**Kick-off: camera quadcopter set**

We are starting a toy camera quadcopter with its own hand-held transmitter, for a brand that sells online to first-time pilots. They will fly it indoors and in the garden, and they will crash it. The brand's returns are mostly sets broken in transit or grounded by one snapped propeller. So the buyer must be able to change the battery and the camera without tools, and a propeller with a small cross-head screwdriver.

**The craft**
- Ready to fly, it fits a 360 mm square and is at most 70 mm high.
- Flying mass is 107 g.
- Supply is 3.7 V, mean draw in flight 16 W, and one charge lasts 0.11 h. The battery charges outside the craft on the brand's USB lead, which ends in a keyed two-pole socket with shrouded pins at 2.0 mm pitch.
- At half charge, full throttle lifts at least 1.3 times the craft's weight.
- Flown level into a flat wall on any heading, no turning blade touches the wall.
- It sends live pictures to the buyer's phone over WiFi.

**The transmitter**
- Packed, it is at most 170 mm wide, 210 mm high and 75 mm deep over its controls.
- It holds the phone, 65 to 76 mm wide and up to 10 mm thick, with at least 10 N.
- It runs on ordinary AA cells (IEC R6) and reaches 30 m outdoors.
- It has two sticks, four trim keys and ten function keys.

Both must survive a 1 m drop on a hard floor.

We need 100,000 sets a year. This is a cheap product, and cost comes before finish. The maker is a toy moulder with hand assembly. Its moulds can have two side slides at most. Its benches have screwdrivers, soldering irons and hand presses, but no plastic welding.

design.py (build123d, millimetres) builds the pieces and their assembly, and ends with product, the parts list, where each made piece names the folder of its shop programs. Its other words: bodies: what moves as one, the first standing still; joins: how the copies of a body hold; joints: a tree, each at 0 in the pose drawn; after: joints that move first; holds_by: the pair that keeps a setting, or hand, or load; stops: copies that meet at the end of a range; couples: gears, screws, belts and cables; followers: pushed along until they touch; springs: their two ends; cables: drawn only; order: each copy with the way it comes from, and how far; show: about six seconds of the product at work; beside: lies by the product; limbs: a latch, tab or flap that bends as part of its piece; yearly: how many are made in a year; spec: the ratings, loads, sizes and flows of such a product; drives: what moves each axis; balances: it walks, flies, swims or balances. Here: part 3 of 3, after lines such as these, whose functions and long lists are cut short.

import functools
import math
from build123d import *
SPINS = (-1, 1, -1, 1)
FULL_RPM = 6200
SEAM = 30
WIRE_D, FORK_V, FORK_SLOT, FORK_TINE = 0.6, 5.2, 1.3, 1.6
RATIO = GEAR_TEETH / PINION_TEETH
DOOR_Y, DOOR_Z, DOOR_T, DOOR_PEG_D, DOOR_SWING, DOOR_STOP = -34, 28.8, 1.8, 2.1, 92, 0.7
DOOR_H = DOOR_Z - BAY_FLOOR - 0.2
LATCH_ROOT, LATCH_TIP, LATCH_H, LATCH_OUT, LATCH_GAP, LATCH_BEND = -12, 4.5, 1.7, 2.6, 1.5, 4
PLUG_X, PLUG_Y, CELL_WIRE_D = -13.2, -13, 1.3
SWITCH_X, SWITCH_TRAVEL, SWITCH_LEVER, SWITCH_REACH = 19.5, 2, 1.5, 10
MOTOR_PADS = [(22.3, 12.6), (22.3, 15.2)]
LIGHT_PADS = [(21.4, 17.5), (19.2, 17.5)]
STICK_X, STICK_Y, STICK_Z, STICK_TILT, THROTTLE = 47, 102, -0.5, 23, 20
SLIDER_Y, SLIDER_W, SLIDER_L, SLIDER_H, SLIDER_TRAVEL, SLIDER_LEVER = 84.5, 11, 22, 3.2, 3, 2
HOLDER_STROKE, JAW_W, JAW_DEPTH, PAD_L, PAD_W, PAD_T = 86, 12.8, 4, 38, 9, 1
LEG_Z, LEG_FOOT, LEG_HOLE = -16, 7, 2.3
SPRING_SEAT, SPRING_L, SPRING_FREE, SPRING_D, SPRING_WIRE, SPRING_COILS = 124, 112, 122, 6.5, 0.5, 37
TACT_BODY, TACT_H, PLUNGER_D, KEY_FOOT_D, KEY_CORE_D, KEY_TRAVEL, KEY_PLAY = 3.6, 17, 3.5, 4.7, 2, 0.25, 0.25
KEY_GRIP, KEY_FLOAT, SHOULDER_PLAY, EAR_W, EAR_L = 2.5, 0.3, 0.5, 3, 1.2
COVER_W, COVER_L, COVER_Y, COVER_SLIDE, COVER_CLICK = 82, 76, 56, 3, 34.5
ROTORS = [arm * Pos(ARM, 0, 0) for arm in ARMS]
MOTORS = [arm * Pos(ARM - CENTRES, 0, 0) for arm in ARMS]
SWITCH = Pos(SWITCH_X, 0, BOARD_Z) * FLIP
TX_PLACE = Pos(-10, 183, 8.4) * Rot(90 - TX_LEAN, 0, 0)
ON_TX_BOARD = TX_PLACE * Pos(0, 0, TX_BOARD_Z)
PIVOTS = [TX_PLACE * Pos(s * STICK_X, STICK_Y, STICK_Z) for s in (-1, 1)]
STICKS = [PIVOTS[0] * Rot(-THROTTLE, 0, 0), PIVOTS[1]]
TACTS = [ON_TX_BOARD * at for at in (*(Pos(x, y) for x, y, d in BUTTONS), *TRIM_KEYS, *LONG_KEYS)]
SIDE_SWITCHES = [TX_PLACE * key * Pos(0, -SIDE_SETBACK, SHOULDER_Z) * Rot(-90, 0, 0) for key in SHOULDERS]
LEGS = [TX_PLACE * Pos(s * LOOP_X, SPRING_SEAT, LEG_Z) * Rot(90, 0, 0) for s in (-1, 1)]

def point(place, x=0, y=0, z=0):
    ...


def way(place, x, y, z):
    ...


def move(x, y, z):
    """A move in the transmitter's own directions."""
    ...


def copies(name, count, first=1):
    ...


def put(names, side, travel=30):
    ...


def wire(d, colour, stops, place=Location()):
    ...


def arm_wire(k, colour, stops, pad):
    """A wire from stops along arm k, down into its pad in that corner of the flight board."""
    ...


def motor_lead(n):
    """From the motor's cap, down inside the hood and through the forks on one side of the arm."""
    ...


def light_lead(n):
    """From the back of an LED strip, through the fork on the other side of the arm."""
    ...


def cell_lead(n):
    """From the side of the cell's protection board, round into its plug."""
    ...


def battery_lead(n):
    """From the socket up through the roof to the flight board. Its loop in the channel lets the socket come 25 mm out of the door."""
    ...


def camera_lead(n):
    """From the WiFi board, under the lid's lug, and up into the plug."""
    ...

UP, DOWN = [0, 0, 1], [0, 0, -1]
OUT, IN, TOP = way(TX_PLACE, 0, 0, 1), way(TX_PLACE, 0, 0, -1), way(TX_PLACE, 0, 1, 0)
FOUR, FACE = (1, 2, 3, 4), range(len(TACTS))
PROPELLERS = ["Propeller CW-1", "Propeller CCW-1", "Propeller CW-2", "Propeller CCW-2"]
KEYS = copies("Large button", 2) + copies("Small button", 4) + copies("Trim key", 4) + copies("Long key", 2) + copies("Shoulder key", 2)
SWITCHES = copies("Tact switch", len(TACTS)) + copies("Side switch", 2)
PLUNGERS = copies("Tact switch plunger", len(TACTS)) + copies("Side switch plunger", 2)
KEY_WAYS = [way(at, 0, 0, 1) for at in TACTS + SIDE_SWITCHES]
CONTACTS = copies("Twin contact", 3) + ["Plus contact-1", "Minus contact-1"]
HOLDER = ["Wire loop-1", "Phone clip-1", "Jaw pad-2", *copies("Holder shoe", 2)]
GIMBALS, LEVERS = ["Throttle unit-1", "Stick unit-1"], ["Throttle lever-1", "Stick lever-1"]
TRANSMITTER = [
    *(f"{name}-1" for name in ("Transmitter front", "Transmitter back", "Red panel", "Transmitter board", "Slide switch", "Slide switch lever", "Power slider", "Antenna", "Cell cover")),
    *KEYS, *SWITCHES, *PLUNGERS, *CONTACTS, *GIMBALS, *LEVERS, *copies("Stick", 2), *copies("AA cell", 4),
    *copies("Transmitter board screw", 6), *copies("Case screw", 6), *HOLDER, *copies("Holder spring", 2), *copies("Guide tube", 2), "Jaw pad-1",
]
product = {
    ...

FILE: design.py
    "bodies": {
        "frame": [],
        # The sleeve lies loose on its shaft and is counted with it
        **{f"rotor {k}": [f"{name}-{k}" for name in ("Rotor shaft", "Shaft sleeve", "Main gear", "Propeller adapter", "Propeller screw")] + [PROPELLERS[k - 1]] for k in FOUR},
        **{f"motor {k}": [f"Motor rotor-{k}", f"Pinion-{k}"] for k in FOUR},
        "door": ["Battery door-1"],
        "switch": ["Power switch lever-1"],
        "left stick": [LEVERS[0], "Stick-1"],
        "right stick": [LEVERS[1], "Stick-2"],
        "holder": HOLDER,
        "slider": ["Slide switch lever-1", "Power slider-1"],
        **{f"plunger {k + 1}": [plunger] if k in FACE else [plunger, KEYS[k]] for k, plunger in enumerate(PLUNGERS)},
        **{f"key {k + 1}": [KEYS[k]] for k in FACE},
    },
    "joins": [
        *([f"{a}-{k}", f"{b}-{k}", "press"] for k in FOUR for a, b in (("Motor", "Carrier"), ("Pinion", "Motor rotor"), ("Main gear", "Rotor shaft"), ("Propeller adapter", "Rotor shaft"))),
        *([f"Bush-{k + n}", f"Carrier-{k}", "press"] for k in FOUR for n in (0, 4)),
        *([name, "Flight board-1", "solder"] for name in ("Power switch-1", "Camera socket-1", "Aerial wire-1")),
        # Both plugs are pushed in by hand and held by their contacts' friction
        ["Camera plug-1", "Camera socket-1", "press"],
        ["Battery plug-1", "Battery socket-1", "press"],
        ["Battery socket-1", "Lower shell-1", "rests"],  # on its wires, in the channel beside the cell
        ["Cell pad-1", "Lower shell-1", "glue"],
        ["Camera lens-1", "Camera module-1", "glue"],  # locked in its holder once focused
        ["Camera lid-1", "Lower shell-1", "snap"],
        *([name, "Transmitter board-1", "solder"] for name in (*SWITCHES, *GIMBALS, "Slide switch-1", *CONTACTS[3:])),
        *([key, plunger, "press"] for key, plunger in zip(KEYS[-2:], PLUNGERS[-2:])),
        ["Cell cover-1", "Transmitter back-1", "snap"],
        *([stick, lever, "press"] for stick, lever in zip(copies("Stick", 2), LEVERS)),
        *([name, "Transmitter back-1", "press"] for name in CONTACTS),
        ["Antenna-1", "Transmitter back-1", "glue"],
        ["Power slider-1", "Slide switch lever-1", "press"],
        ["Phone clip-1", "Wire loop-1", "snap"],  # it can rock on the bar to sit square on the phone
        *([name, "Wire loop-1", "press"] for name in copies("Holder shoe", 2)),
        *([name, "Transmitter back-1", "glue"] for name in copies("Guide tube", 2)),
        ["Jaw pad-1", "Transmitter front-1", "glue"],
        ["Jaw pad-2", "Phone clip-1", "glue"],
        ["Red panel-1", "Transmitter front-1", "glue"],
    ],
    "joints": [
        *({"name": f"rotor {k}", "type": "hinge", "on": "frame", "moves": f"rotor {k}", "at": point(ROTORS[k - 1], z=SEAM), "axis": UP} for k in FOUR),
        *({"name": f"motor {k}", "type": "hinge", "on": "frame", "moves": f"motor {k}", "at": point(MOTORS[k - 1], z=SEAM), "axis": UP} for k in FOUR),
        {"name": "door", "type": "hinge", "on": "frame", "moves": "door", "at": [0, DOOR_Y, DOOR_Z], "axis": [-1, 0, 0], "range": [0, DOOR_SWING], "after": {"latch": LATCH_BEND}, "holds_by": "hand"},
        {"name": "switch", "type": "slide", "on": "frame", "moves": "switch", "at": point(SWITCH), "axis": [0, -1, 0], "range": [0, SWITCH_TRAVEL], "holds_by": ["Power switch-1", "Power switch lever-1"]},
        # The throttle stays where it is set, and the right stick springs back. A gimbal has two axes and doesn't turn about its lever
        *({"name": name, "type": "ball", "on": "frame", "moves": name, "at": point(at), "axis": OUT, "holds_by": held,
           "range": {"tilt": [-STICK_TILT, STICK_TILT], "lean": [-pushed - STICK_TILT, STICK_TILT - pushed]}}
          for name, at, pushed, held in (("left stick", PIVOTS[0], THROTTLE, [GIMBALS[0], LEVERS[0]]), ("right stick", PIVOTS[1], 0, "hand"))),
        {"name": "holder", "type": "slide", "on": "frame", "moves": "holder", "at": point(TX_PLACE, 0, SPRING_SEAT, LEG_Z), "axis": TOP, "range": [0, HOLDER_STROKE]},
        {"name": "slider", "type": "slide", "on": "frame", "moves": "slider", "at": point(ON_TX_BOARD, 0, SLIDER_Y), "axis": TOP, "range": [-SLIDER_TRAVEL, 0], "holds_by": ["Slide switch-1", "Slide switch lever-1"]},
        *({"name": f"plunger {k + 1}", "type": "slide", "on": "frame", "moves": f"plunger {k + 1}", "at": point(at), "axis": KEY_WAYS[k], "range": [-KEY_TRAVEL, 0], "holds_by": [SWITCHES[k], PLUNGERS[k]]}
          for k, at in enumerate(TACTS + SIDE_SWITCHES)),
        # The keys of the face are captive in their holes and only stand on their plungers, so the board needn't line up with the holes
        *({"name": f"key {k + 1}", "type": "slide", "on": "frame", "moves": f"key {k + 1}", "at": point(at, z=TACT_H), "axis": OUT, "range": [-KEY_TRAVEL, KEY_FLOAT], "holds_by": "hand"}
          for k, at in enumerate(TACTS)),
    ],
    "followers": [{"joint": f"plunger {k + 1}", "between": [PLUNGERS[k], KEYS[k]], "toward": 1} for k in FACE],
    "stops": [
        {"joint": "door", "at": DOOR_SWING, "between": ["Battery door-1", "Upper shell-1"]},
        {"joint": "holder", "at": 0, "between": ["Phone clip-1", "Transmitter back-1"]},
        {"joint": "holder", "at": HOLDER_STROKE, "between": ["Holder shoe-1", "Transmitter back-1"]},
    ],
    "springs": [{"copy": f"Holder spring-{k + 1}", "from": ["frame", point(at)], "to": ["holder", point(at, z=SPRING_L)]} for k, at in enumerate(LEGS)],
    "limbs": [{"name": "latch", "of": "Battery door-1", "box": [[LATCH_ROOT, -4, -DOOR_H - 1], [LATCH_TIP + 0.5, 1, LATCH_H + 0.5 - DOOR_H]],
               "at": [LATCH_ROOT, DOOR_Y, DOOR_Z + LATCH_H / 2 - DOOR_H], "axis": [0, -1, 0], "range": [0, LATCH_BEND]}],
    "couples": [{"follows": f"motor {k}", "drive": f"rotor {k}", "ratio": -RATIO, "between": [f"Pinion-{k}", f"Main gear-{k}"]} for k in FOUR],
    # Each rotor lifts about 30 g at 5,000 rpm with 2.7 mN m, and 46 g at full speed with 4.2 mN m
    "drives": [{"joint": f"rotor {k}", "by": [f"Motor-{k}", f"Motor rotor-{k}"], "rated": 0.003, "peak": 0.005, "speed": FULL_RPM * 360 / 60} for k in FOUR],
    # Rails of the craft:
    #   VBAT, 3.7 V, 4.3 A in hover and 8.5 A at most in flight: from the battery through its keyed plug and two 24 AWG wires to the flight board.
    #     Each motor hangs on VBAT by two 30 AWG wires and is switched by a MOSFET, with a diode and a capacitor across it. It takes 1.5 A at full
    #     speed, 1.75 A at peak torque (rated 2 A), and 4.6 A stalled (0.8 ohm with leads, MOSFET and cell); all four stalled take 13.5 A until the processor cuts back.
    #     The four MOSFETs return through a shunt of 5 milliohms, read by an amplifier. The processor ramps the motors up so as to stay under 8.5 A, and shuts them off
    #     within 0.5 s when the current is 0.8 A more than their duty calls for: a blocked rotor warms its motor by 4 C.
    #   VSW, 3.7 V, 0.35 A: VBAT behind the power switch. It feeds the camera through the belly socket, and each LED strip by two wires.
    #   3 V, 50 mA: from a regulator on VSW, for processor, gyro and radio. The radio's aerial is a 31 mm wire.
    #   With the switch off, pull-down resistors hold all four gates low; with the radio lost, the processor does. There is no stop button, brake or encoder.
    # Rails of the transmitter: 6 V, 40 mA (90 mA with the buzzer) from four AA cells, by the tabs of the end contacts, a diode and the slide switch; 3.3 V from a regulator on its board.
    "cables": [
        *(arm_wire(k, colour, motor_lead(n), MOTOR_PADS[n]) for k in range(4) for n, colour in enumerate(("red", "blue") if SPINS[k] > 0 else ("white", "black"))),
        *(arm_wire(k, colour, light_lead(n), LIGHT_PADS[n]) for k in range(4) for n, colour in enumerate(("red", "black"))),
        *(wire(CELL_WIRE_D, colour, cell_lead(n)) for n, colour in enumerate(("red", "black"))),
        # A dab of silicone over their pads relieves the battery's wires
        *(wire(CELL_WIRE_D, colour, battery_lead(n)) for n, colour in enumerate(("red", "black"))),
        *(wire(WIRE_D, colour, camera_lead(n)) for n, colour in enumerate(("red", "black"))),
    ],
    "order": [
        {"put": ["Lower shell-1"]},
        put(copies("Red lens", 2) + copies("Green lens", 2), UP),
        put(copies("Red LED strip", 2) + copies("Green LED strip", 2), UP),
        put(copies("Lens screw", 4), UP),
        *(step for k in FOUR for step in (
            {"group": f"motor {k}", "steps": [{"put": [f"Motor-{k}", f"Motor rotor-{k}"]}, put(f"Pinion-{k}", DOWN, 10)]},
            {"group": f"shaft {k}", "steps": [{"put": [f"Rotor shaft-{k}"]}, put(f"Propeller adapter-{k}", UP, 12)]},
            {"group": f"drive {k}", "steps": [
                {"put": [f"Carrier-{k}"]}, put(f"Bush-{k}", DOWN), put(f"Shaft sleeve-{k}", UP), put(f"Bush-{k + 4}", UP),
                put(f"@shaft {k}", UP), put(f"Main gear-{k}", DOWN), put(f"@motor {k}", UP)]},
            put(f"@drive {k}", UP, 35))),
        put(copies("Carrier screw", 4), UP),
        {"group": "board", "steps": [{"put": ["Flight board-1"]}, put(["Power switch-1", "Power switch lever-1"], DOWN), put("Camera socket-1", DOWN), put("Aerial wire-1", UP)]},
        {"put": ["Cell pad-1"], "path": [[0, -2, 0], [0, 0, 20]]},
        put("Bay roof-1", UP),
        put("@board", UP),
        put(copies("Board screw", 4), UP),
        {"group": "plug", "steps": [{"put": ["Battery socket-1"]}, put("Battery plug-1", [0, -1, 0], 10)]},
        put("@plug", [0, -1, 0], 40),
        put("Battery-1", [0, -1, 0], 60),
        put("Battery door-1", UP),
        put("Upper shell-1", UP),
        put(copies("Shell screw", 8), DOWN),
        put(copies("Guard", 4), UP),
        put(copies("Guard screw", 4), UP),
        put(PROPELLERS, UP),
        put(copies("Propeller screw", 4), UP),
        {"group": "camera", "steps": [{"put": ["Camera case-1"]}, put(["Camera module-1", "Camera lens-1"], UP), put("Camera lid-1", UP), put(copies("Camera screw", 2), DOWN)]},
        put("@camera", [0, 1, 0], 70),
        put("Camera plug-1", DOWN),
        {"group": "controls", "steps": [
            {"put": ["Transmitter board-1"]},
            *(put(list(pair), OUT) for pair in (*zip(SWITCHES, PLUNGERS), *zip(GIMBALS, LEVERS), ("Slide switch-1", "Slide switch lever-1"))),
            *(put(key, side) for key, side in zip(KEYS[-2:], KEY_WAYS[-2:])), *(put(f"Stick-{k + 1}", way(at, 0, 0, 1)) for k, at in enumerate(STICKS))]},
        *({"group": f"guide {k}", "steps": [{"put": [f"Guide tube-{k}"]}, put(f"Holder shoe-{k}", move(0, -1, 0)), put(f"Holder spring-{k}", TOP, 120)]} for k in (1, 2)),
        {"group": "clip", "steps": [{"put": ["Phone clip-1"]}, put("Jaw pad-2", move(0, -1, 0), 10)]},
        {"group": "loop", "steps": [{"put": ["Wire loop-1"]}, put("@clip", OUT)]},
        # The front lies face down for its keys, and the back is closed on it so
        {"group": "face", "steps": [{"put": ["Transmitter front-1"]}, put(KEYS[:-2], IN)]},
        {"group": "transmitter", "steps": [
            {"put": ["Transmitter back-1"]}, put(CONTACTS, IN), put("Antenna-1", TOP),
            put("@guide 1", OUT), put("@guide 2", OUT),
            put("@controls", OUT), put(copies("Transmitter board screw", 6), OUT),
            {"put": ["@face"], "path": [move(0, 0, 8), move(0, 6.4, 4), move(0, 0, 35)]}, put(copies("Case screw", 6), IN, 40),
            put("Power slider-1", OUT), put("Red panel-1", OUT), put("Jaw pad-1", TOP), put("@loop", TOP, 145), put(copies("AA cell", 4), IN),
            {"put": ["Cell cover-1"], "path": [move(0, -COVER_SLIDE, 0), move(0, 0, -20)]}]},
        put("@transmitter", UP, 60),
    ],
    "beside": TRANSMITTER,
    "show": [
        {"move": {"left stick.lean": -THROTTLE - STICK_TILT}, "light": True, "seconds": 0.8},
        {"move": {"left stick.lean": -THROTTLE, **{f"rotor {k}": 720 * SPINS[k - 1] for k in FOUR}}, "seconds": 1.6, "steady": True},
        {"move": {"left stick.lean": 0, "right stick.tilt": -STICK_TILT, **{f"rotor {k}": 2160 * SPINS[k - 1] for k in FOUR}}, "seconds": 1.8, "steady": True},
        {"move": {"right stick.tilt": 0, **{f"rotor {k}": 3600 * SPINS[k - 1] for k in FOUR}}, "seconds": 1.8, "steady": True},
    ],
    # watts and run_hours: the mean draw in flight, and the time on one charge
    "spec": {"grams": 107, "volts": 3.7, "watts": 16, "run_hours": 0.11, "use": "toy"},
}
